# Bench sander for small wood shops: combination belt and disc

**Who and why**
- Joinery shops, school workshops and keen home users shape edges, square end grain and flatten long pieces. They have room and a socket for one machine.

**What it must do**
- Take a 6 x 48 in belt (152.4 x 1219 mm, up to 10 mm long or short) and a 12 in adhesive disc.
- Let the belt be used upright for short work and lying flat for long work.
- Give each abrasive a table that tilts 45° down, and up by at least 25° at the belt and 15° at the disc.
- Keep the gap between table and abrasive to 2 mm when square.
- Accept one 3/4 x 1/4 in miter bar on both tables.
- Run the belt at 20 to 30 m/s and keep going under 50 N of hand feed on it.
- Hold a table still under 150 N at its outer edge.
- Allow a belt change with a screwdriver at most, and no more than 120 N by hand.
- Connect to a 3 in dust hose on each side.

**Limits**
- 900 mm long, 800 mm high, 90 kg; bench footprint 450 x 400 mm, bolted down.
- 110 to 120 V, 60 Hz, 15 A socket.
- Fine wood dust; runs of up to ten minutes with pauses.
- No restart by itself after a power cut or an overload.

**Business**
- 1,000 a year; factory cost aim 700 dollars.
- We are a small machine builder. No single tool may cost more than 10,000 dollars, and two fitters do all the assembly.

---

## What the feed force and the socket settle
A two-pole induction motor on 60 Hz turns at about 3,450 rpm. A 140 mm wheel on its shaft gives π x 0.14 x 57.5 = 25.3 m/s, in the middle of the range. With an abrasive friction of about 0.5, and another 0.2 where the belt's back rubs on its support, a 50 N feed drags with 35 N and takes 35 x 25.3 = 890 W. I choose 750 W and let the motor carry the rest as an overload, which may last a whole ten-minute run. The socket gives 110 x 15 = 1,650 VA, so 890 W needs an efficiency times power factor of 0.54; the motor's maker has to confirm the current.

The other main load is 150 N at a table's outer edge: 150 x 0.178 = 27 Nm about the belt table's tilt axis and 26 Nm at the disc.

## One motor between two abrasives
Two motors would let each side run alone, but the second one strains both the cost aim and the socket. A single motor with a countershaft adds pulleys, a drive belt and a guard. I put the motor in the middle with a shaft out of each end: drive wheel on the left, disc on the right. Both turn the same way, so the belt's front run and the disc's front half both move down onto their tables.

The shaft is C45 steel in two sealed 6206 bearings. Both are pressed on the shaft first and slide into the end bells, so fitting a bell puts no press-fit force through the balls. A key drives each side. The wheel's nut is left-handed, so the running torque tightens it.

## Laying the belt down without moving its drive
If the belt arm swung about a hinge of its own, the drive wheel would have to leave the motor shaft. So the arm swings about the motor's axis. Its split collar, bored 88 mm, sits on a turned neck of the left bell and is clamped by an M8 screw. A stop screw in a groove of the neck ends the swing after 90°.

The upper wheel is 84 mm across. A second 140 mm wheel would bring the centres to about 390 mm; the small one allows 433 mm, so the flat run is some 40 mm longer. The price is speed: 3,450 x 140/84 = 5,750 rpm. The wheel is therefore turned all over from aluminium bar and hollowed at its overhung end.

The arm is grey iron, because it holds the upper wheel from one side only and needs stiffness. The stand, saddle and disc housing are aluminium; in iron they would weigh 2.7 times as much, against a 90 kg limit.

## Tension and tracking in the dust
A sliding fork with a compression spring would need machined ways in the dust. A crank needs only two dry bushes. The idler runs on a pin 14 mm off the crank's axis, and a torsion spring turns the pin upward until the belt stops it.

The spring has nine coils of 4 mm wire on a 37 mm mean diameter, which gives 2.5 Nm per radian; wound 115°, it gives 5 Nm. The pin's lever is 13.5 mm and bush friction acts like another 7 mm, so the belt is held with 5/0.0205, or about 240 N. At 35 N of drag the strands carry about 137 and 102 N, and a friction of 0.09 is enough to drive the belt. At speed its centrifugal pull adds to both strands, but the spring still presses the idler outward with the same force, so no grip is lost.

Pulling the lever through 50° lowers the idler 11.7 mm. The spring then gives 7.1 Nm, which is 95 N at the middle of the grip.

Both wheels are crowned. The crank's cover stands on a 2.3 mm spring-steel plate, and belt tension tips it against two M8 screws. Turning a screw tilts the idler's axis and steers the belt, with no hinge to wear loose.

## Tables that keep their gap when tilted
A pivot 60 mm below the table's edge would carry that edge 42 mm sideways at 45°. So both tables turn about their own top edge at the abrasive, on curved guides. The edge keeps a 0.5 mm upright land, and a 47° bevel below it clears the abrasive at full tilt. Both are milled, since a sand casting can't hold so thin a land.

The belt table's trunnion has a curved guide in a groove of the arm and is clamped by one M10 stud. At 50 N on the handle, 88 mm out, the stud pulls 4.4/(0.2 x 0.01) = 2,200 N; on two faces at a 62 mm radius, with friction 0.15, that holds 41 Nm.

The disc table is 419 mm wide, so it has a slide at each end, gripped by a rail and a star knob. The rail rocks on its heel and passes 64% of the stud's pull to the slide. With 3 Nm on each knob, the pull is 1,500 N and the pair holds 4 x 0.15 x 960 x 0.068 = 39 Nm.

Both tables are ribbed grey iron with ground tops and a groove 19.2 mm wide for the miter bar.

## Where the dust goes
The arm's lower hood catches the belt's dust and drops it into a 3 in spout. The disc runs in a cast trough, from which a chute climbs to a level 3 in spigot behind the motor. The spigot is 30 mm long, so the bench bolt below it can be fitted from above before the hose.

## Tooling for a thousand a year
A die for the stand or the arm would cost several times the tooling limit. Loose patterns and sand cores fit it, and they suit this volume. They ask for about 6 mm walls, draft, fillets, and raised pads so that only the fitting faces are milled. Shafts, the tension lever and the knurled screws and nuts are turned from bar. Straps and pointers are cut from sheet and bent. The belt guard is about 13 mm deep, shallow enough to draw in one stroke. The dust spout and switch cover are small ABS mouldings from two-part moulds.

I buy the wound stator, rotor, fan, start switch, capacitor, bearings, bushes, keys, screws and abrasives. The push-button switch has a no-volt release and an overload trip, and the winding has a self-holding thermal protector. The motor is closed against dust.

## Assembly by two fitters
1. Fit the switch, capacitor, earth screws and disc housing to the stand.
2. Build the motor, bolt it to its saddle from below, and add the disc.
3. Lower the motor, gauge the disc to its housing, tighten the saddle, wire up and close the bottom.
4. Build the tension head and screw it to the arm with idler and platen.
5. Slide the arm onto the neck; fit the stop screw, drive wheel, lever, belt and guard.
6. Fit the tables, set stops and tracking, and lay in the miter gauge.

## Check against the brief
- **Belt and disc sizes:** met. The disc is 304.8 mm across. The idler can rise for a belt 15 mm too long; one 10 mm short still leaves 6 mm of idler travel for fitting.
- **Upright and flat:** met, with 90° of swing. The front run leans back 2.8°, so lying down it is that much off level. The belt table then stands across the belt as a stop; about 280 mm of the run is free, and longer work overhangs the upper wheel.
- **Tilt:** met. Belt table 30° up (25° asked) and 45° down; disc table 20° up (15° asked) and 45° down.
- **Gap:** met. 1.0 mm at the belt and 1.2 mm at the disc, up to 1.5 mm with play, against 2 mm. At 45° a 1 mm land on the belt table would come within 0.3 mm of the belt. Play can use that up, and iron on a running belt throws sparks into the dust, so the land is 0.5 mm, which leaves 1 - 0.5 x 0.71 = 0.65 mm. This still needs care in setting.
- **Miter bar:** met on both tables: 19.05 x 6.35 mm in grooves of 19.2 x 6.35 mm.
- **Belt speed:** met, 25.3 m/s in a range of 20 to 30.
- **Feed force:** to be tested. By calculation the motor's rating covers 42 N at the belt, and 50 N overloads it by about a fifth. If it trips or overheats, it needs a stronger winding. The disc's rim runs at 55 m/s and takes only about 27 N.
- **Table load:** 41 and 39 Nm of grip against 27 and 26 Nm plus the tables' own weight; slip and deflection to be tested.
- **Belt change:** met by calculation: four guard screws and 95 N of the 120 N allowed.
- **Dust hoses:** both fit; extraction to be tested. The belt's spout points down beside the stand, so that end must overhang the bench.
- **Size:** met. 804 mm long (limit 900), under 730 mm high with the lever passing upright (limit 800), footprint 405 x 356 mm (limit 450 x 400), with four bench bolts.
- **Mass:** estimated at 70 to 80 kg; to be weighed.
- **Ten-minute runs:** to be tested, since a closed motor sheds heat slowly.
- **Fine dust:** the motor is closed and the bearings are sealed; a dust rating for the switch has still to be specified.
- **No restart:** met by the switch and the protector.
- **Cost:** not costed. One motor, sand castings and identical slides, rails and knobs serve it. Quotes must be set against 700 dollars, and for the guard's die and each mould against 10,000.
- **Two fitters, 1,000 a year:** assembly has to be timed.

Some weaknesses remain. The idler turns at 96 Hz, and I estimate a twisting mode of the open arm at 85 to 104 Hz; the two may coincide, so the arm must be stiffened or the idler's diameter changed to part them, and vibration must be measured on the first machine. The room the disc table needs to tilt leaves an opening of about 30 mm below it, or about 40 mm when it is tilted fully up, where a finger can reach the disc. A sprung flap on the trough must close it at every tilt; how it folds away under the table at 45° down has to be worked out, and the disc's extraction tested with the flap shut, since this opening is the trough's widest air inlet. The disc comes off only with the motor lifted. The arm's stop bears the arm at rest, not a fall, so it must be lowered by hand. Should the hand slip, a damped gas spring must let the arm down gently enough for fingers and stop; its force depends on the arm's weight, its room between arm and stand is still to be checked, and it adds cost.

The model that follows has neither flap nor gas spring. Until they are worked out, closing off the disc and letting the arm down safely are both missed, and both hold up its release.

design.py (build123d, millimetres) builds the pieces and their assembly, and ends with product, the parts list, where each made piece names the folder of its shop programs. Its other words: bodies: what moves as one, the first standing still; joins: how the copies of a body hold; joints: a tree, each at 0 in the pose drawn; stops: copies that meet at the end of a range; couples: gears, screws, belts and cables; followers: pushed along until they touch; springs: their two ends; cables: drawn only; order: each copy with the way it comes from, and how far; show: about six seconds of the product at work; carries: the load of its use; yearly: how many are made in a year; spec: the ratings, loads, sizes and flows of such a product. Part 1 of 3:

FILE: design.py
"""Combination belt and disc sander: a 6 x 48 in belt and a 12 in disc on one double-ended motor."""
from collections import namedtuple
from math import acos, asin, atan2, cos, degrees, hypot, radians, sin, tan

from build123d import *


CUT, KEEP = Mode.SUBTRACT, Mode.INTERSECT
RIGHT, LEFT, BACK, FRONT, UP, DOWN = (1, 0, 0), (-1, 0, 0), (0, 1, 0), (0, -1, 0), (0, 0, 1), (0, 0, -1)
PITCH = {2.5: 0.45, 3: 0.5, 4: 0.7, 5: 0.8, 6: 1, 8: 1.25, 10: 1.5, 16: 1.5}
Holes = namedtuple("Holes", "kind d depth way places")  # kind: drill, ream, spotface, tap or tap through


def polar(r, angle):
    return r * cos(radians(angle)), r * sin(radians(angle))


def four(u, v):
    return [(i * u, j * v) for i in (-1, 1) for j in (-1, 1)]


def moved(frame, *points):
    return [tuple((frame * Pos(p)).position) for p in points]


def square(frame):
    """The frame's plane across X."""
    return Plane(frame * Plane.YZ.location)


def heading(frame, way):
    return tuple((frame * Pos(way)).position - frame.position)


# Every x along the motor is measured from the motor's middle.
WALL, DRAFT, AXIS_Z = 6, 1.5, 197
GAUGE_20, GAUGE_18 = 0.91, 1.21
EASY, TIGHT = 0.01, 0.015  # a side: the motor's standing outer rings slide (G6), the idler's turning ones are pressed (P7)

# Stand and saddle
STAND_X, HORN_X, STAND_Y, HORN_Y = (-151, 163), 254, 178, 108
DECK_Z, SEAT_Z, SLOPE, FLOOR_Z = 76, 80, 7, 7
SADDLE_X, SADDLE_Y, SKIRT_Z, CRADLE_Z, SADDLE_SEAT_Z, CRADLE_SEAT_Z = 111, 115, 94, 128, 89, 92
BENCH_AT, SADDLE_AT, FLOOR_AT = four(120, 138), four(77, 98), four(120, 98)
HORN_AT, HORN_PAD = [(226, -143), (226, 143)], (155, 241, 121, 165)
CAP_X, CAP_D, CAP_L, STRAP_Z, STRAP_SPAN, STRAP_W = 108, 40, 90, 48, 34, 20  # start capacitor
FOAM_T, FOAM_SQUEEZE = 6, 2
STRAP_R, STRAP_DEEP = CAP_D / 2 + 0.5, STRAP_Z - (DECK_Z - WALL - CAP_D) + FOAM_T - FOAM_SQUEEZE
LEAD_X, MOTOR_BOLT_X = 56, (-30, 30)
EARTH_AT, EARTH_Z, EARTH_SEAT = [(-100, 30), (-100, -10)], 56, 0.5  # bare seats, one for the cord's earth and one for the motor's lead
SWITCH = Pos(0, -STAND_Y + 40 * tan(radians(SLOPE)), 40) * Rot(90 - SLOPE, 0, 0)
INLET = Pos(40, STAND_Y - 40 * tan(radians(SLOPE)), 40) * Rot(SLOPE - 90, 0, 0)
COVER_SIZE, COVER_H, COVER_WALL, SWITCH_SIZE, COVER_SCREWS = (107, 63), 8, 2, (68, 42), [(-45, 0), (45, 0)]
OFF_X, OFF_W, ON_X, ON_W, BUTTON_H = -16, 25, 16, 21, 38

# Motor
MOTOR_R, SHELL_X, STATOR_R, STACK_X, SPIGOT = 90, 81, 74, 40, 4
BELL_SCREW_R, POCKET_X, POCKET_W, LEDGE_X = 81, 93, 19, 108
NECK_R, NECK_X, NOSE_X = 44, 200, 148
MAIN_BEARING, LEFT_SEAT_X, RIGHT_SEAT_X, WAVE_H = (30, 62, 16), 178, 126, 1.2  # 6206
CONTACT_X, CONTACT_T, CONTACT_D = LEDGE_X + 2, 3, (64, 96)  # the start contacts lie in a turned seat, and the bearing passes through their plate
ROTOR_D, ROTOR_X, SHOULDER_D, FAN_X, FAN_R, FLYWEIGHT_X = 37, 58, 40, (-98, -80), 60, (80, 106.5)  # knurled seats, each up to a shoulder
LEFT_BELL = [(114, MOTOR_R - 1, 7), (124, 52, 12), (143, 48), (143, NECK_R - 0.05), (NECK_X - 1, NECK_R - 0.05), (NECK_X, NECK_R - 1)]
RIGHT_BELL = [(112, MOTOR_R - 1, 7), (121, 49, 18), (NOSE_X, 42, 2)]
SWING, STOP_X, STOP_GROOVE_W, STOP_FLOOR_R, STOP_CUTTER_R, STOP_SEAT_Y = 90, 191, 7, 37.5, 10, -65  # the groove for the arm's stop screw
PLATE_SIZE, PLATE_T, PLATE_ANGLE = (100, 41), 0.46, 133  # nameplate: mm by degrees
PLATE_SCREWS = [(-45, -17.5), (45, 17.5)]
CORE_D, WHEEL_BORE, DISC_BORE, KEY, KEYWAY = 35, 25.4, 19.05, 5, 2.3  # 1 in and 3/4 in arbors, 5 x 5 keys
WHEEL_X, HUB_X, FLANGE_T, SHAFT_X, DISC_HUB_X = (-361, -207), -288, 10, (-326, 212), 160
WHEEL_KEY, DISC_KEY = (-247, 70), (182, 30)  # middle and length
NUT_PITCH, NUT_H = 3.175, 21.8  # 1-8 UNC, left-hand

# Belt, 6 x 48 in
BELT_W, BELT_T, BELT_X, DRIVE_R, IDLER_R, CROWN = 152.4, 1, -284, 70, 42, 0.5
PIVOT_Y, PIVOT_Z, THROW, CRANK_ANGLE, RELEASE = 6.5, 429, 14, 165, 50  # the crank takes up a belt that is 15 longer
PIN_Y, PIN_Z = polar(THROW, CRANK_ANGLE)
IDLER_AT = (PIVOT_Y + PIN_Y, PIVOT_Z + PIN_Z)
LEAN = degrees(asin((DRIVE_R - IDLER_R) / hypot(*IDLER_AT)) + atan2(*IDLER_AT))
RUN = Rot(-LEAN, 0, 0)  # square to the belt's front run
TRUNNION = RUN * Pos(0, -DRIVE_R - BELT_T - 1, 153)  # the table's edge, 1 off the belt

# Belt housing
WEB_X, HOOD_X, HOOD_R, HOOD_WALL, FRONT_Y = (-198, -184), -376, (93, 68), 6, -68
GUARD_R, GUARD_GAP, GUARD_X, GUARD_LIP_X, GUARD_SCREW_X = (89.1, 64.1), 0.35, -379, (-373, -366), -371
GUARD_SCREWS = [(0, 235), (0, -10), (1, 108), (1, 20)]  # lower or upper hood, and angle
COLLAR_R, COLLAR_X, LUG, LUG_R, LUG_H, SLIT = 54, -144, Rot(26, 0, 0), 84, 16, 2
BOSS_R, BOSS_X, PAD_X, PLATEN_BOSS_X = 94, -170, -164, -181
PLATEN_X, PLATEN_Z, PLATEN_T, PLATEN_SCREW, PLATEN_PLAY = (-365, -203), (33, 398), 6, (-45, 272), 6
PLATEN_SEAT_X, PLATEN_FOOT = -205.5, 35
PORT_D, SPOUT_X, SPOUT_ANGLE, SPOUT_L, SPOUT_WALL = 76.2, -270, 15, 40, 2.5  # 3 in dust hose
SPOUT_EAR, SPOUT_EAR_W, SPOUT_EAR_T, SPOUT_DEEP = 47, 22, 4, 12
SPOUT = Rot(180 + SPOUT_ANGLE, 0, 0) * Pos(SPOUT_X, 0, HOOD_R[0] - (WEB_X[0] - SPOUT_X) * tan(radians(1))) * Rot(0, -1, 0)

# Tracking and tension head, about the crank's axis
HEAD_X, HEAD_R, HEAD_BOSS_X, SLEEVE_R, SLEEVE_X, JOURNAL_D = -180, 47, -161.5, 15, -106.2, 22
EAR_AT, EAR_R = [(-28, 46), (28, 46)], 11
FLEX_W, FLEX_Z, FLEX_T, FLEX_GAP = 46, (-127, -48), 2.28, (-96, -77)
FLEX_TOP, FLEX_LOW = [(-13, -57), (13, -57), (0, -68)], [(-13, -118), (13, -118), (0, -106)]
CRANK_R, CRANK_FLAT, CRANK_WEB_X, CRANK_STOP_R, CRANK_END_X = 25, 11, (-190, -180.2), 22.5, -314
CRANK_STOP = polar(CRANK_STOP_R, CRANK_ANGLE - 180 + RELEASE - degrees(acos((CRANK_FLAT + 5) / CRANK_STOP_R)))
BUSH_D, BUSH_L = 25, 15  # the crank turns in two dry bushes, ISO 3547
INNER_BEARING, OUTER_BEARING, OUTER_SEAT_X = (17, 40, 12), (15, 35, 11), -310  # 6203 and 6202
HOLDER_X, HOLDER_R, HOLDER_BORE, HOLDER_FLOOR_X, HOLDER_PIN_X, HOLDER_SCREW_X = (-160, -71), 23.5, 44, -106, -77.5, -97
LEVER_TILT, LEVER_BACK, LEVER_SEAT, LEVER_Z, GRIP_L = 14, 22, 21, (12.5, 30, 54, 67), 46
LEVER = Rot(-LEVER_BACK, 0, 0) * Pos(-94, 0, 0) * Rot(0, LEVER_TILT, 0)
WIRE, COIL_R, COIL_X, COILS, COIL_PITCH, LEG_BEND, LEG, PRELOAD = 4, 18.5, -155, 9, 4.7, 6, 8, 115
KNURL_D, TRACK_L, LOCK_H = 22, 40, 12

# Tables, about their edges at the abrasive
TABLE_H, TABLE_T, GROOVE_W, GROOVE_H, LAND, BEVEL = 25, 6, 19.2, 6.35, 0.5, 47  # groove for a 3/4 x 1/4 in miter bar; upright land above the bevel
BELT_TABLE_X, BELT_TABLE_Y, BELT_GROOVE_Y, BELT_TILT = (-414, -96), -178, -88, (-30, 45)
TABLE_BOLTS, TABLE_SEAT_Z = [(-143, -58), (-143, -146), (-113, -122)], -45
TRUNNION_R, TRUNNION_X, ARM_Y, ARM_Z, SLOT_R, SLOT_W, STUD_ANGLE = 76, -124, -163, -49, 62, 11.1, -49
SLOT_ARC = (STUD_ANGLE - BELT_TILT[1] + 0.4, STUD_ANGLE - BELT_TILT[0] - 0.4)
GUIDE_R, GUIDE_W, GUIDE_H = 21, 8, 5.2  # the greased groove in the housing's boss, open at both ends
GUIDE_T, GUIDE_PINS, GUIDE_ARC = 4.76, (-65, 25), (-75, 35)  # the guide that runs in it is pinned to the trunnion
FLIP = RUN * Pos(-187, FRONT_Y + 11 * tan(radians(2)), 69) * Rot(90, 0, 0) * Rot(0, 2, 0)  # flip stop for the square belt table
FLIP_L, FLIP_W, FLIP_T, FLIP_SCREW_AT = 29, 12, 6.35, (-158, -22, -84)
LOCK_AF, LOCK_L, HANDLE_L, HANDLE_TILT, HANDLE_ANGLE = 15.875, 32, 90, 13, 13
POINTER_ANGLE, DISC_POINTER_R, POINTER_W, POINTER_FOOT, POINTER_LEG, MITER_POINTER_LEG = 30, 60.5, 9, 14, 7, 20
SCALE_T, SCALE_W = 0.76, 11
BELT_SCALE, DISC_SCALE, MITER_SCALE = (85, *[POINTER_ANGLE + a for a in BELT_TILT], 4), (50.5, -135, -45, 7), (56, -135, -45, 13)  # radius, arc, margin

# Disc side
DISC_R, DISC_X, DISC_T, DISC_HUB_R, ABRASIVE_T = 152.4, 215, 8, 22, 1  # 12 in adhesive disc
DISC_TABLE = Pos(DISC_X + ABRASIVE_T + 1.2, 0, -21)
DISC_TABLE_X, DISC_TABLE_Y, NOTCH_Y, DISC_GROOVE_X, DISC_TILT = (-68, 173), 209.5, 163, 98, (-20, 45)
TROUGH_X, TROUGH_R, BACK_X, END_Y, RAMP, END_STOCK = (188, 246), 165, 194, 170, TABLE_H + 4, 3.5
SUMP_R, SUMP_Z, SUMP_X, HEEL_X, HEEL_Y = 110, -72, 248, 163, 140
SUMP_SLOT, LIP_GAP = Pos(-58, -146) * Rot(0, 0, -18), 10
END_Z = DISC_TABLE.position.Z - TABLE_H / cos(radians(DISC_TILT[0])) + (DISC_TABLE.position.X - TROUGH_X[0]) * tan(radians(DISC_TILT[0]))
SHROUD_R, SHROUD_X = 28, 152
PORT_L = 30  # the spigot ends clear of the bench bolt below it and of its socket
PORT_AT, PORT_X, CHUTE_AT, CHUTE_R, CHUTE_WALL = (120, -61), HEEL_X - PORT_L, (20, -136), 40, 5  # a chute leads from the sump to a level spigot for a 3 in hose, behind the motor
RIM_R, RIM_X, RIM_Z, GUARD_PLATE_X = (155.5, 161), 214, 26, 200
DISC_GUARD_AT = [(i * y, z) for i in (-1, 1) for y, z in ((101, -7), (116, -13))]
SLIDE_R, SLIDE_T, TRACK_R, TRACK_H, SLIDE_BOLT, SLIDE_SEAT_Z, FIELD_R, FIELD_H = 71, 20, (58, 65), 4, (35, 7.5), -42, 43, 3
RAIL_ANGLE, RAIL_T, RAIL_R, RAIL_STUD_R, RAIL_PIN_R, RAIL_PIN_ANGLE, TONGUE_ANGLE = 12, 27.5, 91, 77.5, 82, 23, 30
RAIL_HEEL, RAIL_HEEL_W, LAND_ANGLE = (93, 96), 20, 15
KNOB_R, KNOB_H, SPOKE_X, SPOKE_L, BALL_R = 10.5, 24, 17, 26, 6
BLOCK_AT, BLOCK_W, BLOCK_H, BLOCK_L, BLOCK_SLOT = (181.8, -153, -16.5), 12, 14, 26, 14.29
MITER_Y, MITER_ANGLE, BAR_W, BAR_Y, MITER_R, FENCE, MITER_SLOT_R = -116, 15, 19.05, (-84, 253), 66, (69, 6, 46), 36
MITER_RIM_H, MITER_FLOOR_H, MITER_SEAT_H, MITER_SEAT_W, MITER_SWING = 14, 9.5, 8, 14.29, 45


def filled(edges):
    face = Face(Wire(edges))
    return face if face.normal_at().Z > 0 else Face(Wire([e.reversed(True) for e in edges[::-1]]))


def outline(corners):
    """A face through corners (u, v), or (u, v, radius) where the corner is rounded."""
    face = filled([Edge.make_line(a[:2], b[:2]) for a, b in zip(corners, corners[1:] + corners[:1])])
    for u, v, *radius in corners:
        if radius:
            face = face.fillet_2d(radius[0], [face.vertices().sort_by_distance((u, v, 0))[0]])
    return face


def panel(u0, u1, v0, v1, *radius):
    return outline([(u, v, *radius) for u, v in ((u0, v0), (u1, v0), (u1, v1), (u0, v1))])


def arc(r, start, end, centre=(0, 0)):
    return Edge.make_three_point_arc(*[Vector(centre) + polar(r, a) for a in (start, (start + end) / 2, end)])


def joined(a, b):
    return filled([a, Edge.make_line(a @ 1, b @ 0), b, Edge.make_line(b @ 1, a @ 0)])


def sector(r0, r1, start, end):
    return joined(arc(r1, start, end), arc(r0, end, start))


def arc_slot(r, start, end, w):
    return filled([arc(r + w / 2, start, end), arc(w / 2, end, end + 180, polar(r, end)), arc(r - w / 2, end, start), arc(w / 2, start - 180, start, polar(r, start))])


def loop(r0, r1, centre=(0, PIVOT_Z)):
    """The outline of a belt round a circle at the origin and one at centre."""
    way, wrap = degrees(atan2(centre[1], centre[0])), degrees(acos((r0 - r1) / hypot(*centre)))
    return joined(arc(r1, way - wrap, way + wrap, centre), arc(r0, way + wrap, way + 360 - wrap))


def pad(face, plane, start, end, draft=0, mode=Mode.ADD, radius=0):
    """Extrudes a face, drawn on the plane, from one level to another, where its edges take the radius."""
    solid = extrude(face, abs(end - start), UP, taper=draft, mode=Mode.PRIVATE)
    if radius:
        solid = Compound([s.fillet(radius, s.edges().group_by(Axis.Z)[-1]) for s in solid.solids()])
    add(plane.offset(start) * (solid if end > start else solid.mirror(Plane.XY)), mode=mode)


def bosses(r, places, plane, start, end, draft=DRAFT, mode=Mode.ADD):
    pad([Pos(p) * Face(Wire.make_circle(r)) for p in places], plane, start, end, draft, mode)


def turn(corners, mode=Mode.ADD, frame=Pos()):
    """Revolves corners (x, radius) about X."""
    add(frame * Solid.revolve(outline(corners), 360, Axis.X), mode=mode)


def mouths(holes, out=0):
    """The places of what goes into these holes, standing out by so much."""
    return [Plane(p, z_dir=-Vector(holes.way)).offset(out).location for p in holes.places]


def drill(*groups):
    for h in groups:
        r, depth, side = h.d / 2, h.depth, [(-2, 0), (-2, h.d / 2), (h.depth, h.d / 2)]
        if h.kind == "tap":
            r, depth = r - PITCH[h.d] / 2, depth + 2 * PITCH[h.d]
            side += [(h.depth, r), (depth, r)]
        for mouth in mouths(h):
            turn(side + [(depth + (0 if h.kind == "spotface" else 0.6 * r), 0)], CUT, mouth * Rot(0, 90, 0))


# ---- Stand and electrics
STAND = dict(
    bench=Holes("drill", 11, 16, DOWN, [(*p, DECK_Z + 2) for p in BENCH_AT]),
    saddle=Holes("tap through", 8, 22, DOWN, [(*p, SEAT_Z) for p in SADDLE_AT]),
    horn=Holes("drill", 11, 15, DOWN, [(*p, SEAT_Z) for p in HORN_AT]),
    floor=Holes("tap", 6, 13, UP, [(*p, FLOOR_Z) for p in FLOOR_AT]),
    strap=Holes("tap", 5, 11, UP, [(CAP_X + i * STRAP_SPAN, 0, STRAP_Z) for i in (-1, 1)]),
    seat=Holes("spotface", 18, 2, UP, [(*p, EARTH_Z - 2) for p in EARTH_AT]),
    earth=Holes("tap", 5, 11, UP, [(*p, EARTH_Z) for p in EARTH_AT]),
    switch=Holes("tap through", 4, 7, heading(SWITCH, DOWN), moved(SWITCH, *COVER_SCREWS)),
    gland=Holes("tap through", 16, 7, heading(INLET, DOWN), moved(INLET, (0, 0, 0))))


def stand_plan(inset=0):
    (left, right), y = STAND_X, STAND_Y - inset
    side = [(right - inset, HORN_Y + inset, 6 + inset), (HORN_X - inset, HORN_Y + inset, 15 - inset / 4), (HORN_X - inset, y, 15 - inset / 4), (left + inset, y, 15 - inset / 4)]
    return outline(side + [(u, -v, r) for u, v, r in side[::-1]])


def stand_room():
    right, roof = STAND_X[1], DECK_Z - WALL
    with BuildPart() as room:
        pad(stand_plan(WALL), Plane.XY, 0, roof, SLOPE, radius=3)
        pad([panel(right - 7, right, i * HORN_Y, i * STAND_Y) for i in (-1, 1)], Plane.XY, roof, 0, 1, CUT)
        pad(panel(-88, 64, 6 - SADDLE_Y, SADDLE_Y - 6, 10), Plane.XY, roof, SEAT_Z - WALL, 30)
        for r, places, z in ((13, BENCH_AT, 64), (9, FLOOR_AT, FLOOR_Z), (10, SADDLE_AT, 60), (8, STAND["strap"].places, STRAP_Z), (8, EARTH_AT, EARTH_Z - 2)):
            bosses(r, [p[:2] for p in places], Plane.XY, SEAT_Z - WALL, z, mode=CUT)
        pad([panel(CAP_X - 15, CAP_X + 15, i * CAP_L / 2, i * (CAP_L / 2 + 6), 2) for i in (-1, 1)], Plane.XY, roof, roof - 10, 2, CUT)
        pad(panel(-64, 66, -60, 60, 10), Plane.XY, roof, SEAT_Z, 3)
        pad(Face.make_rect(SWITCH_SIZE[0] + 3, SWITCH_SIZE[1] + 3), Plane(SWITCH), 0, -2 * WALL)
    return room.part


def make_stand(machined=True):
    with BuildPart() as stand:
        pad(stand_plan(), Plane.XY, 0, DECK_Z, SLOPE, radius=3)
        pad(panel(-SADDLE_X - 2, SADDLE_X + 2, -SADDLE_Y - 2, SADDLE_Y + 2, 6), Plane.XY, DECK_Z, SEAT_Z, SLOPE)
        pad([panel(*HORN_PAD[:2], i * HORN_PAD[2], i * HORN_PAD[3], 4) for i in (-1, 1)], Plane.XY, DECK_Z, SEAT_Z, SLOPE)
        bosses(13, BENCH_AT, Plane.XY, DECK_Z, DECK_Z + 2, 30)
        if machined:
            add(stand_room(), mode=CUT)
            drill(*STAND.values())
    return stand.part


def make_bottom_plate():
    with BuildPart() as plate:
        with BuildSketch():
            add(panel(STAND_X[0] + 9, STAND_X[1] - 9, 9 - STAND_Y, STAND_Y - 9, 14))
            for d, places in ((11, BENCH_AT), (6.6, FLOOR_AT)):
                with Locations(*places):
                    Circle(d / 2, mode=CUT)
        extrude(amount=GAUGE_20)
    return plate.part


def make_capacitor_strap():
    r, deep, t = STRAP_R, STRAP_DEEP, GAUGE_20
    top = [(STRAP_SPAN + 8, 0), (r, 0, 1 + t), (r, -deep, 1)]
    under = [(r + t, -deep - t, 1 + t), (r + t, -t, 1), (STRAP_SPAN + 8, -t)]
    with BuildPart() as strap:
        pad(outline(top + [(-x, *c) for x, *c in top[::-1] + under[::-1]] + under), Plane.XZ, -STRAP_W / 2, STRAP_W / 2)
        drill(Holes("drill", 5.5, t, DOWN, [(-STRAP_SPAN, 0, 0), (STRAP_SPAN, 0, 0)]))
    return strap.part


def round_buttons(gap, radius):
    return [panel(x - w / 2 - gap, x + w / 2 + gap, -BUTTON_H / 2 - gap, BUTTON_H / 2 + gap, radius) for x, w in ((OFF_X, OFF_W), (ON_X, ON_W))]


def switch_cover_room():
    with BuildPart() as room:
        pad(panel(*[i * (s / 2 - COVER_WALL) for s in COVER_SIZE for i in (-1, 1)], 3), Plane.XY, 0, COVER_H - COVER_WALL, 3, radius=0.8)
        bosses(4.2, COVER_SCREWS, Plane.XY, COVER_H - COVER_WALL, 1.5, 2, CUT)
        bosses(2.3, COVER_SCREWS, Plane.XY, 0, COVER_H, 0.5)
        pad(round_buttons(1, 2), Plane.XY, 0, COVER_H + 5, 2)
    return room.part


def make_switch_cover():
    with BuildPart() as cover:
        pad(panel(*[i * s / 2 for s in COVER_SIZE for i in (-1, 1)], 5), Plane.XY, 0, COVER_H, 3, radius=2)
        pad(round_buttons(3, 4), Plane.XY, COVER_H, COVER_H + 5, 3)
        add(switch_cover_room(), mode=CUT)
    return cover.part


SADDLE = dict(
    seat=Holes("spotface", 17, 14, DOWN, [(*p, SADDLE_SEAT_Z + 14) for p in SADDLE_AT]),
    screw=Holes("drill", 9, 10, DOWN, [(*p, SADDLE_SEAT_Z) for p in SADDLE_AT]),
    motor=Holes("drill", 9, 15, UP, [(x, 0, CRADLE_SEAT_Z) for x in MOTOR_BOLT_X]),
    leads=Holes("drill", 16, 12, DOWN, [(i * LEAD_X, 0, AXIS_Z - MOTOR_R) for i in (-1, 1)]))

def saddle_form(inset=0, cradle=MOTOR_R):
    def flare(foot, waist, z, top):
        half = [(foot - inset, SEAT_Z), (foot - inset - 0.5, SKIRT_Z - inset, 2), (waist - inset / 2, z - inset, 42), (top - inset, CRADLE_Z - inset)]
        return outline(half + [(-u, *c) for u, *c in half[::-1]])
    with BuildPart() as form:
        pad(flare(SADDLE_Y, 73, 103, 53), Plane.YZ, -SADDLE_X, SADDLE_X)
        pad(flare(SADDLE_X, 81, 107, 69), Plane.XZ, -SADDLE_Y, SADDLE_Y, mode=KEEP)
        bosses(cradle + inset, [(0, AXIS_Z)], Plane.YZ, -SADDLE_X, SADDLE_X, 0, CUT)
        if inset:
            bosses(13, SADDLE_AT, Plane.XY, CRADLE_Z, SEAT_Z, 1, CUT)
            bosses(11, [(x, 0) for x in MOTOR_BOLT_X], Plane.XY, CRADLE_Z, CRADLE_SEAT_Z, 1, CUT)
    return form.part


def make_saddle():
    with BuildPart() as saddle:
        add(saddle_form())
        add(saddle_form(WALL), mode=CUT)
        drill(*SADDLE.values())
    return saddle.part


# ---- Motor
BELL_AT = [polar(BELL_SCREW_R, a) for a in (45, 135, 225, 315)]
SHELL = dict(
    left=Holes("tap", 6, 15, RIGHT, [(-SHELL_X, *p) for p in BELL_AT]),
    right=Holes("tap", 6, 15, LEFT, [(SHELL_X, *p) for p in BELL_AT]),
    foot=Holes("tap through", 8, 18, UP, [(x, 0, -MOTOR_R) for x in MOTOR_BOLT_X]),
    leads=Holes("drill", 11, 18, UP, [(LEAD_X, 0, -MOTOR_R)]),
    seat=Holes("spotface", 14, EARTH_SEAT, UP, [(-LEAD_X, 0, -MOTOR_R)]),
    earth=Holes("tap", 5, 11, UP, [(-LEAD_X, 0, EARTH_SEAT - MOTOR_R)]),
    **{f"plate {x}": Holes("tap through", 2.5, 7, (0, *polar(-1, PLATE_ANGLE + a)), [(x, *polar(MOTOR_R, PLATE_ANGLE + a))]) for x, a in PLATE_SCREWS})
BELL_HOLES = Holes("drill", 6.6, 13, LEFT, [(POCKET_X, *p) for p in BELL_AT])
CONTACT_HOLES = Holes("tap", 3, 7, RIGHT, [(CONTACT_X, y, 0) for y in (-41, 41)])
CONTACT_SEAT = [(LEDGE_X, CONTACT_D[1] / 2 + 0.2), (CONTACT_X, CONTACT_D[1] / 2 + 0.2), (CONTACT_X, 32)]
STOP_ARC = (LEAN + 12.5, LEAN + SWING - 12.5)
STOP_ENDS = [Plane((STOP_X, *polar(STOP_FLOOR_R, a)), (0, *polar(way, a + 90)), (0, *polar(1, a))) for a, way in ((LEAN, 1), (LEAN + SWING, -1))]


def shell_room():  # eight ribs carry the stator
    with BuildSketch() as room:
        Circle(MOTOR_R - WALL)
        with PolarLocations(STATOR_R + 8, 8):
            RectangleRounded(20, 17, 4, mode=CUT)
        fillet(room.vertices().filter_by(lambda v: hypot(v.X, v.Y) > MOTOR_R - WALL - 1), 3)
    return room.sketch


def make_stator_housing():
    with BuildPart() as shell:
        bosses(MOTOR_R, [(0, 0)], Plane.YZ, -SHELL_X, SHELL_X, 0)
        pad(shell_room(), Plane.YZ, -SHELL_X, SHELL_X, mode=CUT)
        for start, end in ((-STACK_X, SHELL_X), (-SHELL_X, SPIGOT + 1 - SHELL_X)):
            bosses(STATOR_R, [(0, 0)], Plane.YZ, start, end, 0, CUT)
        drill(*SHELL.values())
    return shell.part


def bell_pockets():
    with BuildPart() as pockets:
        with BuildSketch(Plane.YZ.offset(POCKET_X)):
            with PolarLocations(BELL_SCREW_R + 10, 4, 45):
                SlotCenterToCenter(20, POCKET_W)
        extrude(amount=30, taper=-2)
    return pockets.part


def bell_inside(seat):  # both bearings slide in; a wave washer at the right holds the left one on its floor
    _, d, w = MAIN_BEARING
    r, floor = d / 2 + EASY, seat + w + WAVE_H * (seat == RIGHT_SEAT_X)
    return [(SHELL_X - SPIGOT, 68), (100, 66, 6), (LEDGE_X, 56, 6), (LEDGE_X, 33), (seat - 2, 33), (seat, r), (floor, r), (floor, 22)]


BELL_SPIGOT = [(SHELL_X - SPIGOT, STATOR_R - 0.6), (SHELL_X - SPIGOT + 0.6, STATOR_R - 0.02), (SHELL_X, STATOR_R - 0.02), (SHELL_X, MOTOR_R)]


def bell(outside, seat):
    turn(BELL_SPIGOT + outside + [(outside[-1][0], 22)] + bell_inside(seat)[::-1])
    add(bell_pockets(), mode=CUT)
    drill(BELL_HOLES)


def stop_end():
    """The end of the stop groove: an upright wall, which the screw meets with its flank."""
    return panel(-3, 14, -STOP_GROOVE_W / 2, STOP_GROOVE_W / 2, STOP_GROOVE_W / 2 - 0.1)


def make_left_bell():
    with BuildPart() as end:
        bell(LEFT_BELL, LEFT_SEAT_X)
        pad(arc_slot(STOP_FLOOR_R + STOP_CUTTER_R, *STOP_ARC, 2 * STOP_CUTTER_R), Plane.YZ, STOP_X - STOP_GROOVE_W / 2, STOP_X + STOP_GROOVE_W / 2, mode=CUT)
        for plane in STOP_ENDS:
            pad(stop_end(), plane, 0, 10, mode=CUT)
    return end.part


def make_right_bell():
    with BuildPart() as end:
        bell(RIGHT_BELL, RIGHT_SEAT_X)
        turn(CONTACT_SEAT + [(LEDGE_X, 32)], CUT)
        drill(CONTACT_HOLES)
    return end.part


def make_nameplate():
    (length, span), r = PLATE_SIZE, MOTOR_R + PLATE_T
    with BuildPart() as plate:
        pad(sector(MOTOR_R, r, -span / 2, span / 2), Plane.YZ, -length / 2, length / 2)
        drill(*[Holes("drill", 2.8, 1, (0, *polar(-1, a)), [(x, *polar(r, a))]) for x, a in PLATE_SCREWS])
    return plate.part


NUT_X, SEAT_R, ARBOR_R = HUB_X - FLANGE_T, MAIN_BEARING[0] / 2 + 0.005, (WHEEL_BORE / 2 - 0.02, DISC_BORE / 2 - 0.02)
NUT_D, RELIEF_X, ROOT_R = 2 * ARBOR_R[0], (NUT_X - 2, NUT_X + 4), 10.5
SHAFT_LEFT = [(SHAFT_X[0], ROOT_R), (SHAFT_X[0] + 2.2, ARBOR_R[0]), (WHEEL_X[1], ARBOR_R[0]), (WHEEL_X[1], SEAT_R - 0.5),
              (WHEEL_X[1] + 1, SEAT_R), (-LEFT_SEAT_X, SEAT_R), (-LEFT_SEAT_X, CORE_D / 2), (FAN_X[1], CORE_D / 2), (FAN_X[1], SHOULDER_D / 2)]
SHAFT_RIGHT = [(SHAFT_X[1], ARBOR_R[1] - 1), (SHAFT_X[1] - 1, ARBOR_R[1]), (DISC_HUB_X, ARBOR_R[1]), (DISC_HUB_X, SEAT_R - 0.5), (DISC_HUB_X - 1, SEAT_R),
               (RIGHT_SEAT_X, SEAT_R), (RIGHT_SEAT_X, CORE_D / 2), (FLYWEIGHT_X[0], CORE_D / 2), (FLYWEIGHT_X[0], ROTOR_D / 2 - 0.1),
               (STACK_X + 2, ROTOR_D / 2 - 0.1), (STACK_X, ROTOR_D / 2), (-ROTOR_X, ROTOR_D / 2), (-ROTOR_X, SHOULDER_D / 2)]
KEYS = [(Pos(x, bore / 2 - 3, 0) * Rot(-90, 0, 0), length) for (x, length), bore in ((WHEEL_KEY, WHEEL_BORE), (DISC_KEY, DISC_BORE))]


def make_key(length):
    with BuildPart() as key:
        with BuildSketch():
            SlotOverall(length, KEY)
        extrude(amount=KEY)
    return key.part


def make_motor_shaft():
    with BuildPart() as shaft:
        turn([(SHAFT_X[0], 0), *SHAFT_LEFT, *SHAFT_RIGHT[::-1], (SHAFT_X[1], 0)])
        turn([(RELIEF_X[0], ROOT_R), (RELIEF_X[1], ROOT_R), (RELIEF_X[1], SEAT_R), (RELIEF_X[0], SEAT_R)], CUT)
        add([place * make_key(length) for place, length in KEYS], mode=CUT)
    return shaft.part


def crowned(r):
    return [(WHEEL_X[0], r - CROWN - 1), (WHEEL_X[0] + 1, r - CROWN), (BELT_X - 25, r), (BELT_X + 25, r), (WHEEL_X[1] - 1, r - CROWN), (WHEEL_X[1], r - CROWN - 1)]


def keyway(bore, start, end):
    pad(panel(0, bore / 2 + KEYWAY, -KEY / 2, KEY / 2), Plane.YZ, start, end, mode=CUT)


WHEEL_INSIDE = ([(WHEEL_X[0], 63), (HUB_X + 2, 61.5, 4), (HUB_X + 2, 27), (HUB_X, 25)],
                [(WHEEL_X[1], 21), (HUB_X + 10, 23, 4), (HUB_X + 10, 61.5, 4), (WHEEL_X[1], 63)])
WHEEL_RIM = [[(end, 65), (x, 65), (x, 60)] for end, x in zip(WHEEL_X, (HUB_X - 2, HUB_X + 14))]  # bored true for balance


def make_drive_wheel():
    with BuildPart() as wheel:
        turn(crowned(DRIVE_R)[::-1] + WHEEL_INSIDE[0] + [(HUB_X, WHEEL_BORE / 2), (WHEEL_X[1], WHEEL_BORE / 2)] + WHEEL_INSIDE[1])
        for side in WHEEL_RIM:
            turn(side + [(side[0][0], side[-1][1])], CUT)
        keyway(WHEEL_BORE, HUB_X, WHEEL_X[1])
    return wheel.part


FLANGE, FLANGE_BORE = [(0, 19), (4, 24), (FLANGE_T, 24)], 25.6


def make_flange():
    with BuildPart() as flange:
        turn([(0, FLANGE_BORE / 2), *FLANGE, (FLANGE_T, FLANGE_BORE / 2)])
    return flange.part


DISC_BACK = [(DISC_X - DISC_T, DISC_R), (DISC_X - DISC_T, 34), (DISC_X - DISC_T - 2, 34), (DISC_X - DISC_T - 2, DISC_HUB_R + 1, 8), (DISC_HUB_X, DISC_HUB_R)]  # faced for balance
DISC_HOLE = Holes("tap through", 6, 12, FRONT, [(DISC_KEY[0], DISC_HUB_R + 0.5, 0)])


def make_disc():
    with BuildPart() as disc:
        turn([(DISC_X, DISC_BORE / 2), (DISC_X, DISC_R), *DISC_BACK, (DISC_HUB_X, DISC_BORE / 2)])
        keyway(DISC_BORE, DISC_HUB_X, DISC_X)
        drill(DISC_HOLE)
    return disc.part


# ---- Belt arm, about the motor's axis
def on_boss(r, angles):
    return moved(TRUNNION, *[(BOSS_X, *polar(r, a)) for a in angles])


def guard_holes(kind, d, depth, out=0):
    return [Holes(kind, d, depth, (0, *polar(-1, a)), moved(Pos(0, 0, k * PIVOT_Z), (GUARD_SCREW_X, *polar(GUARD_R[k] + out, a)))) for k, a in GUARD_SCREWS]


def scale_ends(r, start, end, margin):
    return r, (start - margin, end + margin)


HOUSING = dict(
    flex=Holes("tap", 8, 20, LEFT, [(PAD_X, PIVOT_Y + y, PIVOT_Z + z) for y, z in FLEX_LOW]),
    stud=Holes("tap through", 10, 29, LEFT, on_boss(SLOT_R, [STUD_ANGLE])),
    scale=Holes("tap", 2.5, 5.5, LEFT, on_boss(*scale_ends(*BELT_SCALE))),
    seat=Holes("spotface", 14, 8, heading(LUG, DOWN), moved(LUG, (-166, -68, LUG_H))),
    pinch=Holes("drill", 9, LUG_H - 8.5, heading(LUG, DOWN), moved(LUG, (-166, -68, LUG_H - 8))),
    thread=Holes("tap through", 8, LUG_H, heading(LUG, DOWN), moved(LUG, (-166, -68, -SLIT / 2))),
    stop=Holes("tap through", 6, 22, heading(RUN, BACK), moved(RUN, (-STOP_X, STOP_SEAT_Y, 0))),
    rest=Holes("drill", 4, 10, heading(FLIP, DOWN), moved(FLIP, (FLIP_W / 2 + 2, FLIP_W / 2 + 2, 0))),
    flip=Holes("tap", 6, 15, heading(FLIP, DOWN), moved(FLIP, (0, 0, 0))),
    spout=Holes("tap through", 5, 8, heading(SPOUT, DOWN), moved(SPOUT, (-SPOUT_EAR, 0, 0), (SPOUT_EAR, 0, 0))))


def guide_groove():
    return arc_slot(GUIDE_R, -100, 100, GUIDE_W)


def housing_room(seat=PLATEN_SEAT_X):
    with BuildPart() as room:
        pad(loop(*[r - HOOD_WALL for r in HOOD_R]), Plane.YZ, WEB_X[0], HOOD_X, 1)
        pad(outline([(-14, 62, 10), (78, 62, 10), (58, 385, 10), (-4, 385, 10)]), Plane.YZ, WEB_X[0], WEB_X[0] + 8, 10, radius=3)
        bosses(PORT_D / 2 + 1, [(0, 0)], Plane(SPOUT), 1, -20, 0)
        pad(panel(-62, -27, PLATEN_SCREW[1] - PLATEN_FOOT, PLATEN_SCREW[1] + PLATEN_FOOT, 6), square(RUN), WEB_X[0], seat, 5, CUT)
    return room.part


def make_belt_housing(machined=True):
    front = Plane(RUN)
    with BuildPart() as housing:
        pad(loop(*HOOD_R), Plane.YZ, *WEB_X, 3, radius=6)
        pad(loop(*HOOD_R), Plane.YZ, WEB_X[0], HOOD_X, 1)
        bosses(BOSS_R, [(0, 0)], square(TRUNNION), WEB_X[0], BOSS_X, 3)
        pad(outline([(HOOD_X, FRONT_Y + 3.2), (WEB_X[0], FRONT_Y), (BOSS_X, FRONT_Y + (BOSS_X - WEB_X[0]) * tan(radians(2))), (BOSS_X, -200), (HOOD_X, -200)]), front, -100, 520, mode=CUT)
        pad(outline([(-90, 248), (-62, 248), (-62, 385), (-90, 440)]), square(RUN), WEB_X[0], BOSS_X, -2, CUT)
        pad(panel(-57, -45, 0, 70, 3), Plane.YZ, WEB_X[1] - 2, BOSS_X - 2, 3)
        bosses(COLLAR_R + 1, [(0, 0)], Plane.YZ, WEB_X[0], COLLAR_X)
        pad(panel(-LUG_R, 0, -LUG_H - 0.5, LUG_H + 0.5, 5), square(LUG), WEB_X[0], COLLAR_X, 1)
        pad(Pos(PIVOT_Y, PIVOT_Z) * panel(-FLEX_W / 2 - 1, FLEX_W / 2 + 1, FLEX_Z[0] - 1, FLEX_GAP[0], 4), Plane.YZ, WEB_X[1], PAD_X, 3)
        pad(panel(-61, -27, PLATEN_SCREW[1] - 15, PLATEN_SCREW[1] + 15, 14), square(RUN), WEB_X[1], PLATEN_BOSS_X, 10)
        bosses(31, [(PIVOT_Y, PIVOT_Z)], Plane.YZ, *WEB_X, -3, CUT)
        if machined:
            add(housing_room(), mode=CUT)
            bosses(NECK_R, [(0, 0)], Plane.YZ, WEB_X[0], COLLAR_X, 0, CUT)
            pad(panel(-100, 0, -SLIT / 2, SLIT / 2), square(LUG), WEB_X[0], COLLAR_X, mode=CUT)
            pad(loop(*HOOD_R) - loop(*GUARD_R), Plane.YZ, HOOD_X, GUARD_LIP_X[1] + 1, mode=CUT)
            pad(panel(FRONT_Y - 1, STOP_SEAT_Y, -7.94, 7.94), square(RUN), *WEB_X, mode=CUT)
            pad(guide_groove(), square(TRUNNION), BOSS_X - GUIDE_H, BOSS_X, mode=CUT)
            with BuildSketch(square(RUN).offset(PLATEN_BOSS_X)):
                with Locations(PLATEN_SCREW):
                    SlotCenterToCenter(PLATEN_PLAY, 9)
            extrude(amount=PLATEN_SEAT_X - PLATEN_BOSS_X, mode=CUT)
            drill(*HOUSING.values(), *guard_holes("tap through", 5, 6))
    return housing.part


def guard_pan(out, lip_x):
    """The inside of the belt guard, grown by out."""
    with BuildPart() as pan:
        pad(loop(*[r + GUARD_GAP + out for r in GUARD_R]), Plane.YZ, GUARD_X - out, lip_x)
        split(bisect_by=Plane(RUN * Plane.XZ.offset(out - FRONT_Y).location), keep=Keep.BOTTOM)
        fillet(pan.edges().filter_by(Axis.X).sort_by(Axis.Y)[:2], 8 + out)
        fillet(pan.faces().sort_by(Axis.X)[0].edges(), 3 + out)
    return pan.part


GUARD_NOTCH, NOTCH_SPAN = [(GUARD_LIP_X[1], -66), (GUARD_LIP_X[0], -52), (GUARD_LIP_X[0], 452), (GUARD_LIP_X[1], 466)], (-100, -35)


def make_belt_guard():
    high = GUARD_LIP_X[1]
    with BuildPart() as guard:
        add(guard_pan(GAUGE_18, high))
        add(guard_pan(0, high), mode=CUT)
        pad(outline(GUARD_NOTCH), Plane.XZ, *[-y for y in NOTCH_SPAN], mode=CUT)
        drill(*guard_holes("drill", 6, 2, GAUGE_18))
    return guard.part


SPOUT_OUT = [(-SPOUT_DEEP, PORT_D / 2 + 0.1), (0, PORT_D / 2 + 0.3), (SPOUT_L, PORT_D / 2 - 0.4)]
SPOUT_IN = [(-SPOUT_DEEP, PORT_D / 2 - SPOUT_WALL + 0.5), (SPOUT_L, PORT_D / 2 - SPOUT_WALL - 0.5)]


def spout_room():
    with BuildPart() as room:
        turn([(SPOUT_IN[0][0], 0), *SPOUT_IN, (SPOUT_L, 0)], frame=Rot(0, -90, 0))
        bosses(2.8, [(-SPOUT_EAR, 0), (SPOUT_EAR, 0)], Plane.XY, 0, SPOUT_EAR_T, 1)
    return room.part


def make_dust_spout():
    with BuildPart() as spout:
        pad(panel(-SPOUT_EAR - 8, SPOUT_EAR + 8, -SPOUT_EAR_W / 2, SPOUT_EAR_W / 2, 7), Plane.XY, 0, SPOUT_EAR_T, 2)
        turn([(SPOUT_OUT[0][0], 0), *SPOUT_OUT, (SPOUT_L, 0)], frame=Rot(0, -90, 0))
        add(spout_room(), mode=CUT)
    return spout.part


PLATEN_HOLE = Holes("tap through", 8, 17, LEFT, [(PLATEN_SEAT_X, *PLATEN_SCREW)])


def make_platen(machined=True):
    (left, right), (low, high), back = PLATEN_X, PLATEN_Z, DRIVE_R - PLATEN_T
    with BuildPart() as platen:
        pad(panel(left, right, low, high, 3), Plane.XZ, DRIVE_R, back, 3)
        pad(outline([(-back, low + 12), (-back - 3, low), (-back, low)]), Plane.YZ, left, right, mode=CUT)  # clears the wheel wherever it is set
        pad([panel(left + 4, right - 8, z - 3, z + 3, 2) for z in range(92, 370, 90)], Plane.XZ, back, back - 12, 3)  # ribs
        pad(panel(right - 11, right - 4, 88, 366, 2), Plane.XZ, back, back - 16, 2)
        pad(panel(right - 19, right - 0.4, PLATEN_SCREW[1] - PLATEN_FOOT, PLATEN_SCREW[1] + PLATEN_FOOT, 3), Plane.XZ, back, 33, 1)
        if machined:
            pad(panel(PLATEN_SEAT_X, right, low, high), Plane.XZ, back, 0, mode=CUT)
            drill(PLATEN_HOLE)
    return platen.part


def ring_seat(bearing, mouth, floor):
    r, lead_in = bearing[1] / 2 - TIGHT, 1 if floor > mouth else -1
    return [(mouth, r + 0.4), (mouth + lead_in, r), (floor, r), (floor, IDLER_BORE / 2)]


IDLER_BORE, IDLER_CUP_R = 30, 37  # turned all over for balance; the overhung end is a light cup with its bearing in the floor
IDLER_CUP = [(WHEEL_X[0], IDLER_CUP_R), (OUTER_SEAT_X, IDLER_CUP_R)]
IDLER_SEATS = IDLER_CUP + ring_seat(OUTER_BEARING, OUTER_SEAT_X, OUTER_SEAT_X + OUTER_BEARING[2]), ring_seat(INNER_BEARING, WHEEL_X[1], WHEEL_X[1] - INNER_BEARING[2])


def make_idler_wheel():
    with BuildPart() as wheel:
        turn(crowned(IDLER_R) + IDLER_SEATS[1] + IDLER_SEATS[0][::-1])
    return wheel.part


# ---- Tracking and tension head
JOURNAL_R, CLIP_X, CLIP_D, CLIP_W = JOURNAL_D / 2 - 0.035, OUTER_SEAT_X - 0.2, 14.3, 1.1  # groove for a 15 mm retaining ring
PIN_R = [b[0] / 2 - 0.005 for b in (OUTER_BEARING, INNER_BEARING)]  # g6: the standing inner rings slide on
CRANK_JOURNAL = [(HOLDER_X[1], JOURNAL_R - 1), (HOLDER_X[1] - 1, JOURNAL_R), (CRANK_WEB_X[1], JOURNAL_R), (CRANK_WEB_X[1], CRANK_R), (CRANK_WEB_X[0], CRANK_R)]

CRANK_PIN = [(CRANK_END_X, 7), (CRANK_END_X + 0.5, PIN_R[0]), (OUTER_SEAT_X + 14, PIN_R[0]), (OUTER_SEAT_X + 16, 8.4), (WHEEL_X[1] - 15, 8.4), (WHEEL_X[1] - 14, PIN_R[1]),
             (WHEEL_X[1], PIN_R[1]), (WHEEL_X[1], 10.5), (CRANK_WEB_X[0], 10.5)]
CROSS = Rot(-LEVER_BACK, 0, 0) * Pos(HOLDER_PIN_X, 0, 0)
CRANK_HOLE = Holes("drill", 6, 23, heading(CROSS, DOWN), moved(CROSS, (0, 0, JOURNAL_R)))
LEG_AT = [(y, -COIL_R) for y in (-LEG_BEND, LEG_BEND)]
HEAD = dict(
    bore=Holes("ream", BUSH_D, 76, RIGHT, [(HEAD_X, 0, 0)]),
    ears=Holes("tap through", 8, 17, RIGHT, [(HEAD_X, *p) for p in EAR_AT]),
    flex=Holes("tap through", 8, 17, RIGHT, [(HEAD_X, *p) for p in FLEX_TOP]),
    stop=Holes("tap", 6, 12, RIGHT, [(HEAD_X, *CRANK_STOP)]),
    leg=Holes("drill", WIRE + 0.5, 20, RIGHT, [(HEAD_X, *LEG_AT[0])]))
HOLDER = dict(
    seat=Holes("spotface", 16, 3, heading(LEVER, DOWN), moved(LEVER, (0, 0, LEVER_SEAT + 3))),
    lever=Holes("tap through", 8, 14, heading(LEVER, DOWN), moved(LEVER, (0, 0, LEVER_SEAT))),
    pin=Holes("drill", 6, 38, heading(CROSS, DOWN), moved(CROSS, (0, 0, 18))),
    screw=Holes("tap through", 6, 13, heading(CROSS, UP), moved(CROSS, (HOLDER_SCREW_X - HOLDER_PIN_X, 0, -HOLDER_R))),
    leg=Holes("drill", WIRE + 0.5, 9, RIGHT, [(HOLDER_FLOOR_X, *LEG_AT[1])]))
HOLDER_OUT = [(HOLDER_X[1], 15), (HOLDER_X[1] - 21, HOLDER_R), (HOLDER_X[0] + 0.5, HOLDER_R), (HOLDER_X[0], HOLDER_R - 0.5)]


def make_crank():
    with BuildPart() as crank:
        turn([(HOLDER_X[1], 0), *CRANK_JOURNAL, (CRANK_WEB_X[0], 0)])
        pad(Rot(0, 0, CRANK_ANGLE) * panel(-30, -CRANK_FLAT, -30, 30), Plane.YZ, *CRANK_WEB_X, mode=CUT)
        turn([(CRANK_END_X, 0), *CRANK_PIN, (CRANK_WEB_X[0], 0)], frame=Pos(0, PIN_Y, PIN_Z))
        turn([(CLIP_X, CLIP_D / 2), (CLIP_X, 9), (CLIP_X - CLIP_W, 9), (CLIP_X - CLIP_W, CLIP_D / 2)], CUT, Pos(0, PIN_Y, PIN_Z))
        drill(CRANK_HOLE)
    return crank.part


def make_tracking_cover(machined=True):
    with BuildPart() as cover:
        turn([(HEAD_X, 0), (HEAD_X, HEAD_R), (-169, HEAD_R - 0.5, 2), (-169, 41, 1.5), (-165, 40, 1), (-165, 28, 1.5), (HEAD_BOSS_X, 27, 1), (HEAD_BOSS_X, SLEEVE_R + 0.5, 0.7), (SLEEVE_X, SLEEVE_R - 0.5), (SLEEVE_X, 0)])
        for y, z in EAR_AT:
            pad(Pos(y, z) * loop(EAR_R, EAR_R + 2, (-0.15 * y, -0.15 * z)), Plane.YZ, HEAD_X, PAD_X, 2)
        pad(panel(-FLEX_W / 2, FLEX_W / 2, FLEX_GAP[1], -36, 4), Plane.YZ, HEAD_X, PAD_X, 2)
        if machined:
            drill(*HEAD.values())
    return cover.part


def make_flex_plate():
    with BuildPart() as plate:
        with BuildSketch(Plane.YZ):
            add(panel(-FLEX_W / 2, FLEX_W / 2, *FLEX_Z, 3))
            with Locations(*FLEX_TOP, *FLEX_LOW):
                Circle(4.5, mode=CUT)
        extrude(amount=FLEX_T)
    return plate.part


def knurled(d, start, end):
    return [(start, d / 2 - 0.8), (start + 0.8, d / 2), (end - 0.8, d / 2), (end, d / 2 - 0.8)]


TRACKING_SCREW = [(0, 3.2), (0.8, 4), (TRACK_L, 4), *knurled(KNURL_D, TRACK_L, TRACK_L + 7)]
LOCK_NUT = [(0, 7), (LOCK_H - 6, 7), *knurled(KNURL_D, LOCK_H - 6, LOCK_H)]
MITER_KNOB = [(-15.7, 2.4), (-15.1, 3), (0, 3), (0, 6.5), (12, 6.5), *knurled(25, 12, 18)]
TENSION_LEVER = [(LEVER_Z[0], 3.2), (LEVER_Z[0] + 0.8, 4), (LEVER_Z[1], 4), (LEVER_Z[1], 5), (LEVER_Z[2], 5),
                 (LEVER_Z[2], 3.2), (LEVER_Z[2] + 2, 3.2), (LEVER_Z[2] + 2, 4), (LEVER_Z[3] - 0.8, 4), (LEVER_Z[3], 3.2)]


def spindle(side, bore=0):
    with BuildPart() as part:
        turn([(side[0][0], bore / 2), *side, (side[-1][0], bore / 2)])
    return part.part


def make_tracking_screw():
    return spindle(TRACKING_SCREW)


def make_lock_nut():
    return spindle(LOCK_NUT, 8)


def make_tension_lever():
    return spindle(TENSION_LEVER)


def make_miter_knob():
    return spindle(MITER_KNOB)


def make_lever_holder():
    with BuildPart() as holder:
        add(spindle(HOLDER_OUT, JOURNAL_D))
        bosses(HOLDER_BORE / 2, [(0, 0)], Plane.YZ, HOLDER_X[0], HOLDER_FLOOR_X, 0, CUT)
        drill(*HOLDER.values())
    return holder.part


SPRING_X = (COIL_X - LEG_BEND - LEG, COIL_X + COILS * COIL_PITCH + LEG_BEND + LEG)


def make_tension_spring():
    coil = Edge.make_helix(COIL_PITCH, COILS * COIL_PITCH, COIL_R).moved(Plane((COIL_X, 0, 0), DOWN, RIGHT).location)
    with BuildPart() as spring:
        with BuildLine() as line:
            add(coil)
            for end, way in ((0, -1), (1, 1)):
                knee = Vector(SPRING_X[end] - way * LEG, *LEG_AT[end])
                bend = TangentArc(coil @ end, knee, tangent=way * (coil % end))
                Line(knee, knee + (bend % 1) * LEG)
        with BuildSketch(line.wire() ^ 0):
            Circle(WIRE / 2)
        sweep(path=line.wire())
    return spring.part


# ---- Tables
BELT_TABLE = dict(
    blind=Holes("tap", 8, 15.5, UP, [(*p, -TABLE_H) for p in TABLE_BOLTS[:2]]),
    through=Holes("tap through", 8, TABLE_H + 1, UP, [(*TABLE_BOLTS[2], -TABLE_H)]),
    side=Holes("tap", 5, 7, LEFT, [(BELT_TABLE_X[1] - 0.3, TABLE_BOLTS[2][1], -TABLE_H / 2)]))
TRUNNION_HOLES = dict(
    seat=Holes("spotface", 18, 5, UP, [(*p, TABLE_SEAT_Z - 5) for p in TABLE_BOLTS]),
    bolt=Holes("drill", 9, 21, UP, [(*p, TABLE_SEAT_Z) for p in TABLE_BOLTS]),
    guide=Holes("drill", 4, 16, RIGHT, [(BOSS_X, *polar(GUIDE_R, a)) for a in GUIDE_PINS]),
    stop=Holes("tap through", 6, 13, BACK, [FLIP_SCREW_AT]),
    pointer=Holes("tap", 3, 7, (0, *polar(-1, POINTER_ANGLE)), [(BOSS_X + 11, *polar(TRUNNION_R - 0.3, POINTER_ANGLE))]))
BEVEL_W = (TABLE_H - LAND) * tan(radians(BEVEL))
DISC_TABLE_HOLES = Holes("tap", 6, 12, UP, [(*p, -TABLE_H) for p in four(SLIDE_BOLT[0], END_Y + SLIDE_BOLT[1])])


def make_belt_table(machined=True):  # on both tables the ground top and the groove are left bare
    (left, right), bay = BELT_TABLE_X, (BELT_TABLE_X[1] - BELT_TABLE_X[0] - WALL - 2) / 4
    with BuildPart() as table:
        pad(panel(left, right, BELT_TABLE_Y, 0, 20), Plane.XY, 0, -TABLE_H, DRAFT)
        pad(outline([(0, -LAND), (-BEVEL_W, -TABLE_H), (0, -TABLE_H)]), Plane.YZ, left, right, mode=CUT)
        pad([panel(left + 7 + k * bay, left + 3 + (k + 1) * bay, BELT_TABLE_Y + 7, -BEVEL_W - 4, 14) for k in range(4)], Plane.XY, -TABLE_H, -TABLE_T, 3, CUT, 3)
        pad(panel(left + 2, right - 2, BELT_GROOVE_Y - 17, BELT_GROOVE_Y + 17), Plane.XY, -TABLE_T, -TABLE_T - GROOVE_H, 20)
        pad([panel(x - 15, x + 15, y - 10, y + 10, 4) for x, y in TABLE_BOLTS], Plane.XY, -TABLE_T, -TABLE_H, 3)
        if machined:
            pad(panel(left, right, BELT_GROOVE_Y - GROOVE_W / 2, BELT_GROOVE_Y + GROOVE_W / 2), Plane.XY, 0, -GROOVE_H, mode=CUT)
            drill(*BELT_TABLE.values())
    return table.part


def make_trunnion(machined=True):
    ear = TABLE_BOLTS[2][1]
    with BuildPart() as trunnion:
        pad(sector(6, TRUNNION_R, -128, 46), Plane.YZ, BOSS_X, BOSS_X + 15, DRAFT)
        pad(sector(32, TRUNNION_R, -128, 46), Plane.YZ, BOSS_X, TRUNNION_X - 5, DRAFT)
        pad(outline([(-20, -TABLE_H - 1), (ARM_Y, -TABLE_H - 1), (ARM_Y, ARM_Z), polar(TRUNNION_R, -102)]), Plane.YZ, BOSS_X, BOSS_X + 13, DRAFT)
        pad(panel(ARM_Y, -24, ARM_Z, -TABLE_H + 3), Plane.YZ, BOSS_X, -112, DRAFT)
        pad(panel(ear - 16, ear + 16, ARM_Z, -TABLE_H + 3), Plane.YZ, BOSS_X, -101, DRAFT)
        pad(panel(FLIP_SCREW_AT[1] - 0.15, -10, FLIP_SCREW_AT[2] - 7, -68, 2), Plane.YZ, BOSS_X, FLIP_SCREW_AT[0] + 8, DRAFT)
        pad(arc_slot(SLOT_R, *SLOT_ARC, 25), Plane.YZ, TRUNNION_X - 5, TRUNNION_X, 10)
        if machined:
            pad(panel(ARM_Y, -20, -TABLE_H, 0), Plane.YZ, BOSS_X, 0, mode=CUT)
            pad(arc_slot(SLOT_R, *SLOT_ARC, SLOT_W), Plane.YZ, BOSS_X, TRUNNION_X, mode=CUT)
            drill(*TRUNNION_HOLES.values())
    return trunnion.part


FLIP_HOLE = Holes("drill", 6.2, FLIP_T + 1, DOWN, [(0, 0, FLIP_T)])


def make_flip_stop(machined=True):
    with BuildPart() as stop:
        pad(panel(-11, FLIP_L + 5, -FLIP_W / 2, FLIP_W / 2, 2), Plane.XY, 0, FLIP_T)
        if machined:
            drill(FLIP_HOLE)
    return stop.part


GUIDE_HOLES = Holes("drill", 4, GUIDE_T + 1, DOWN, [(*polar(GUIDE_R, a), GUIDE_T) for a in GUIDE_PINS])
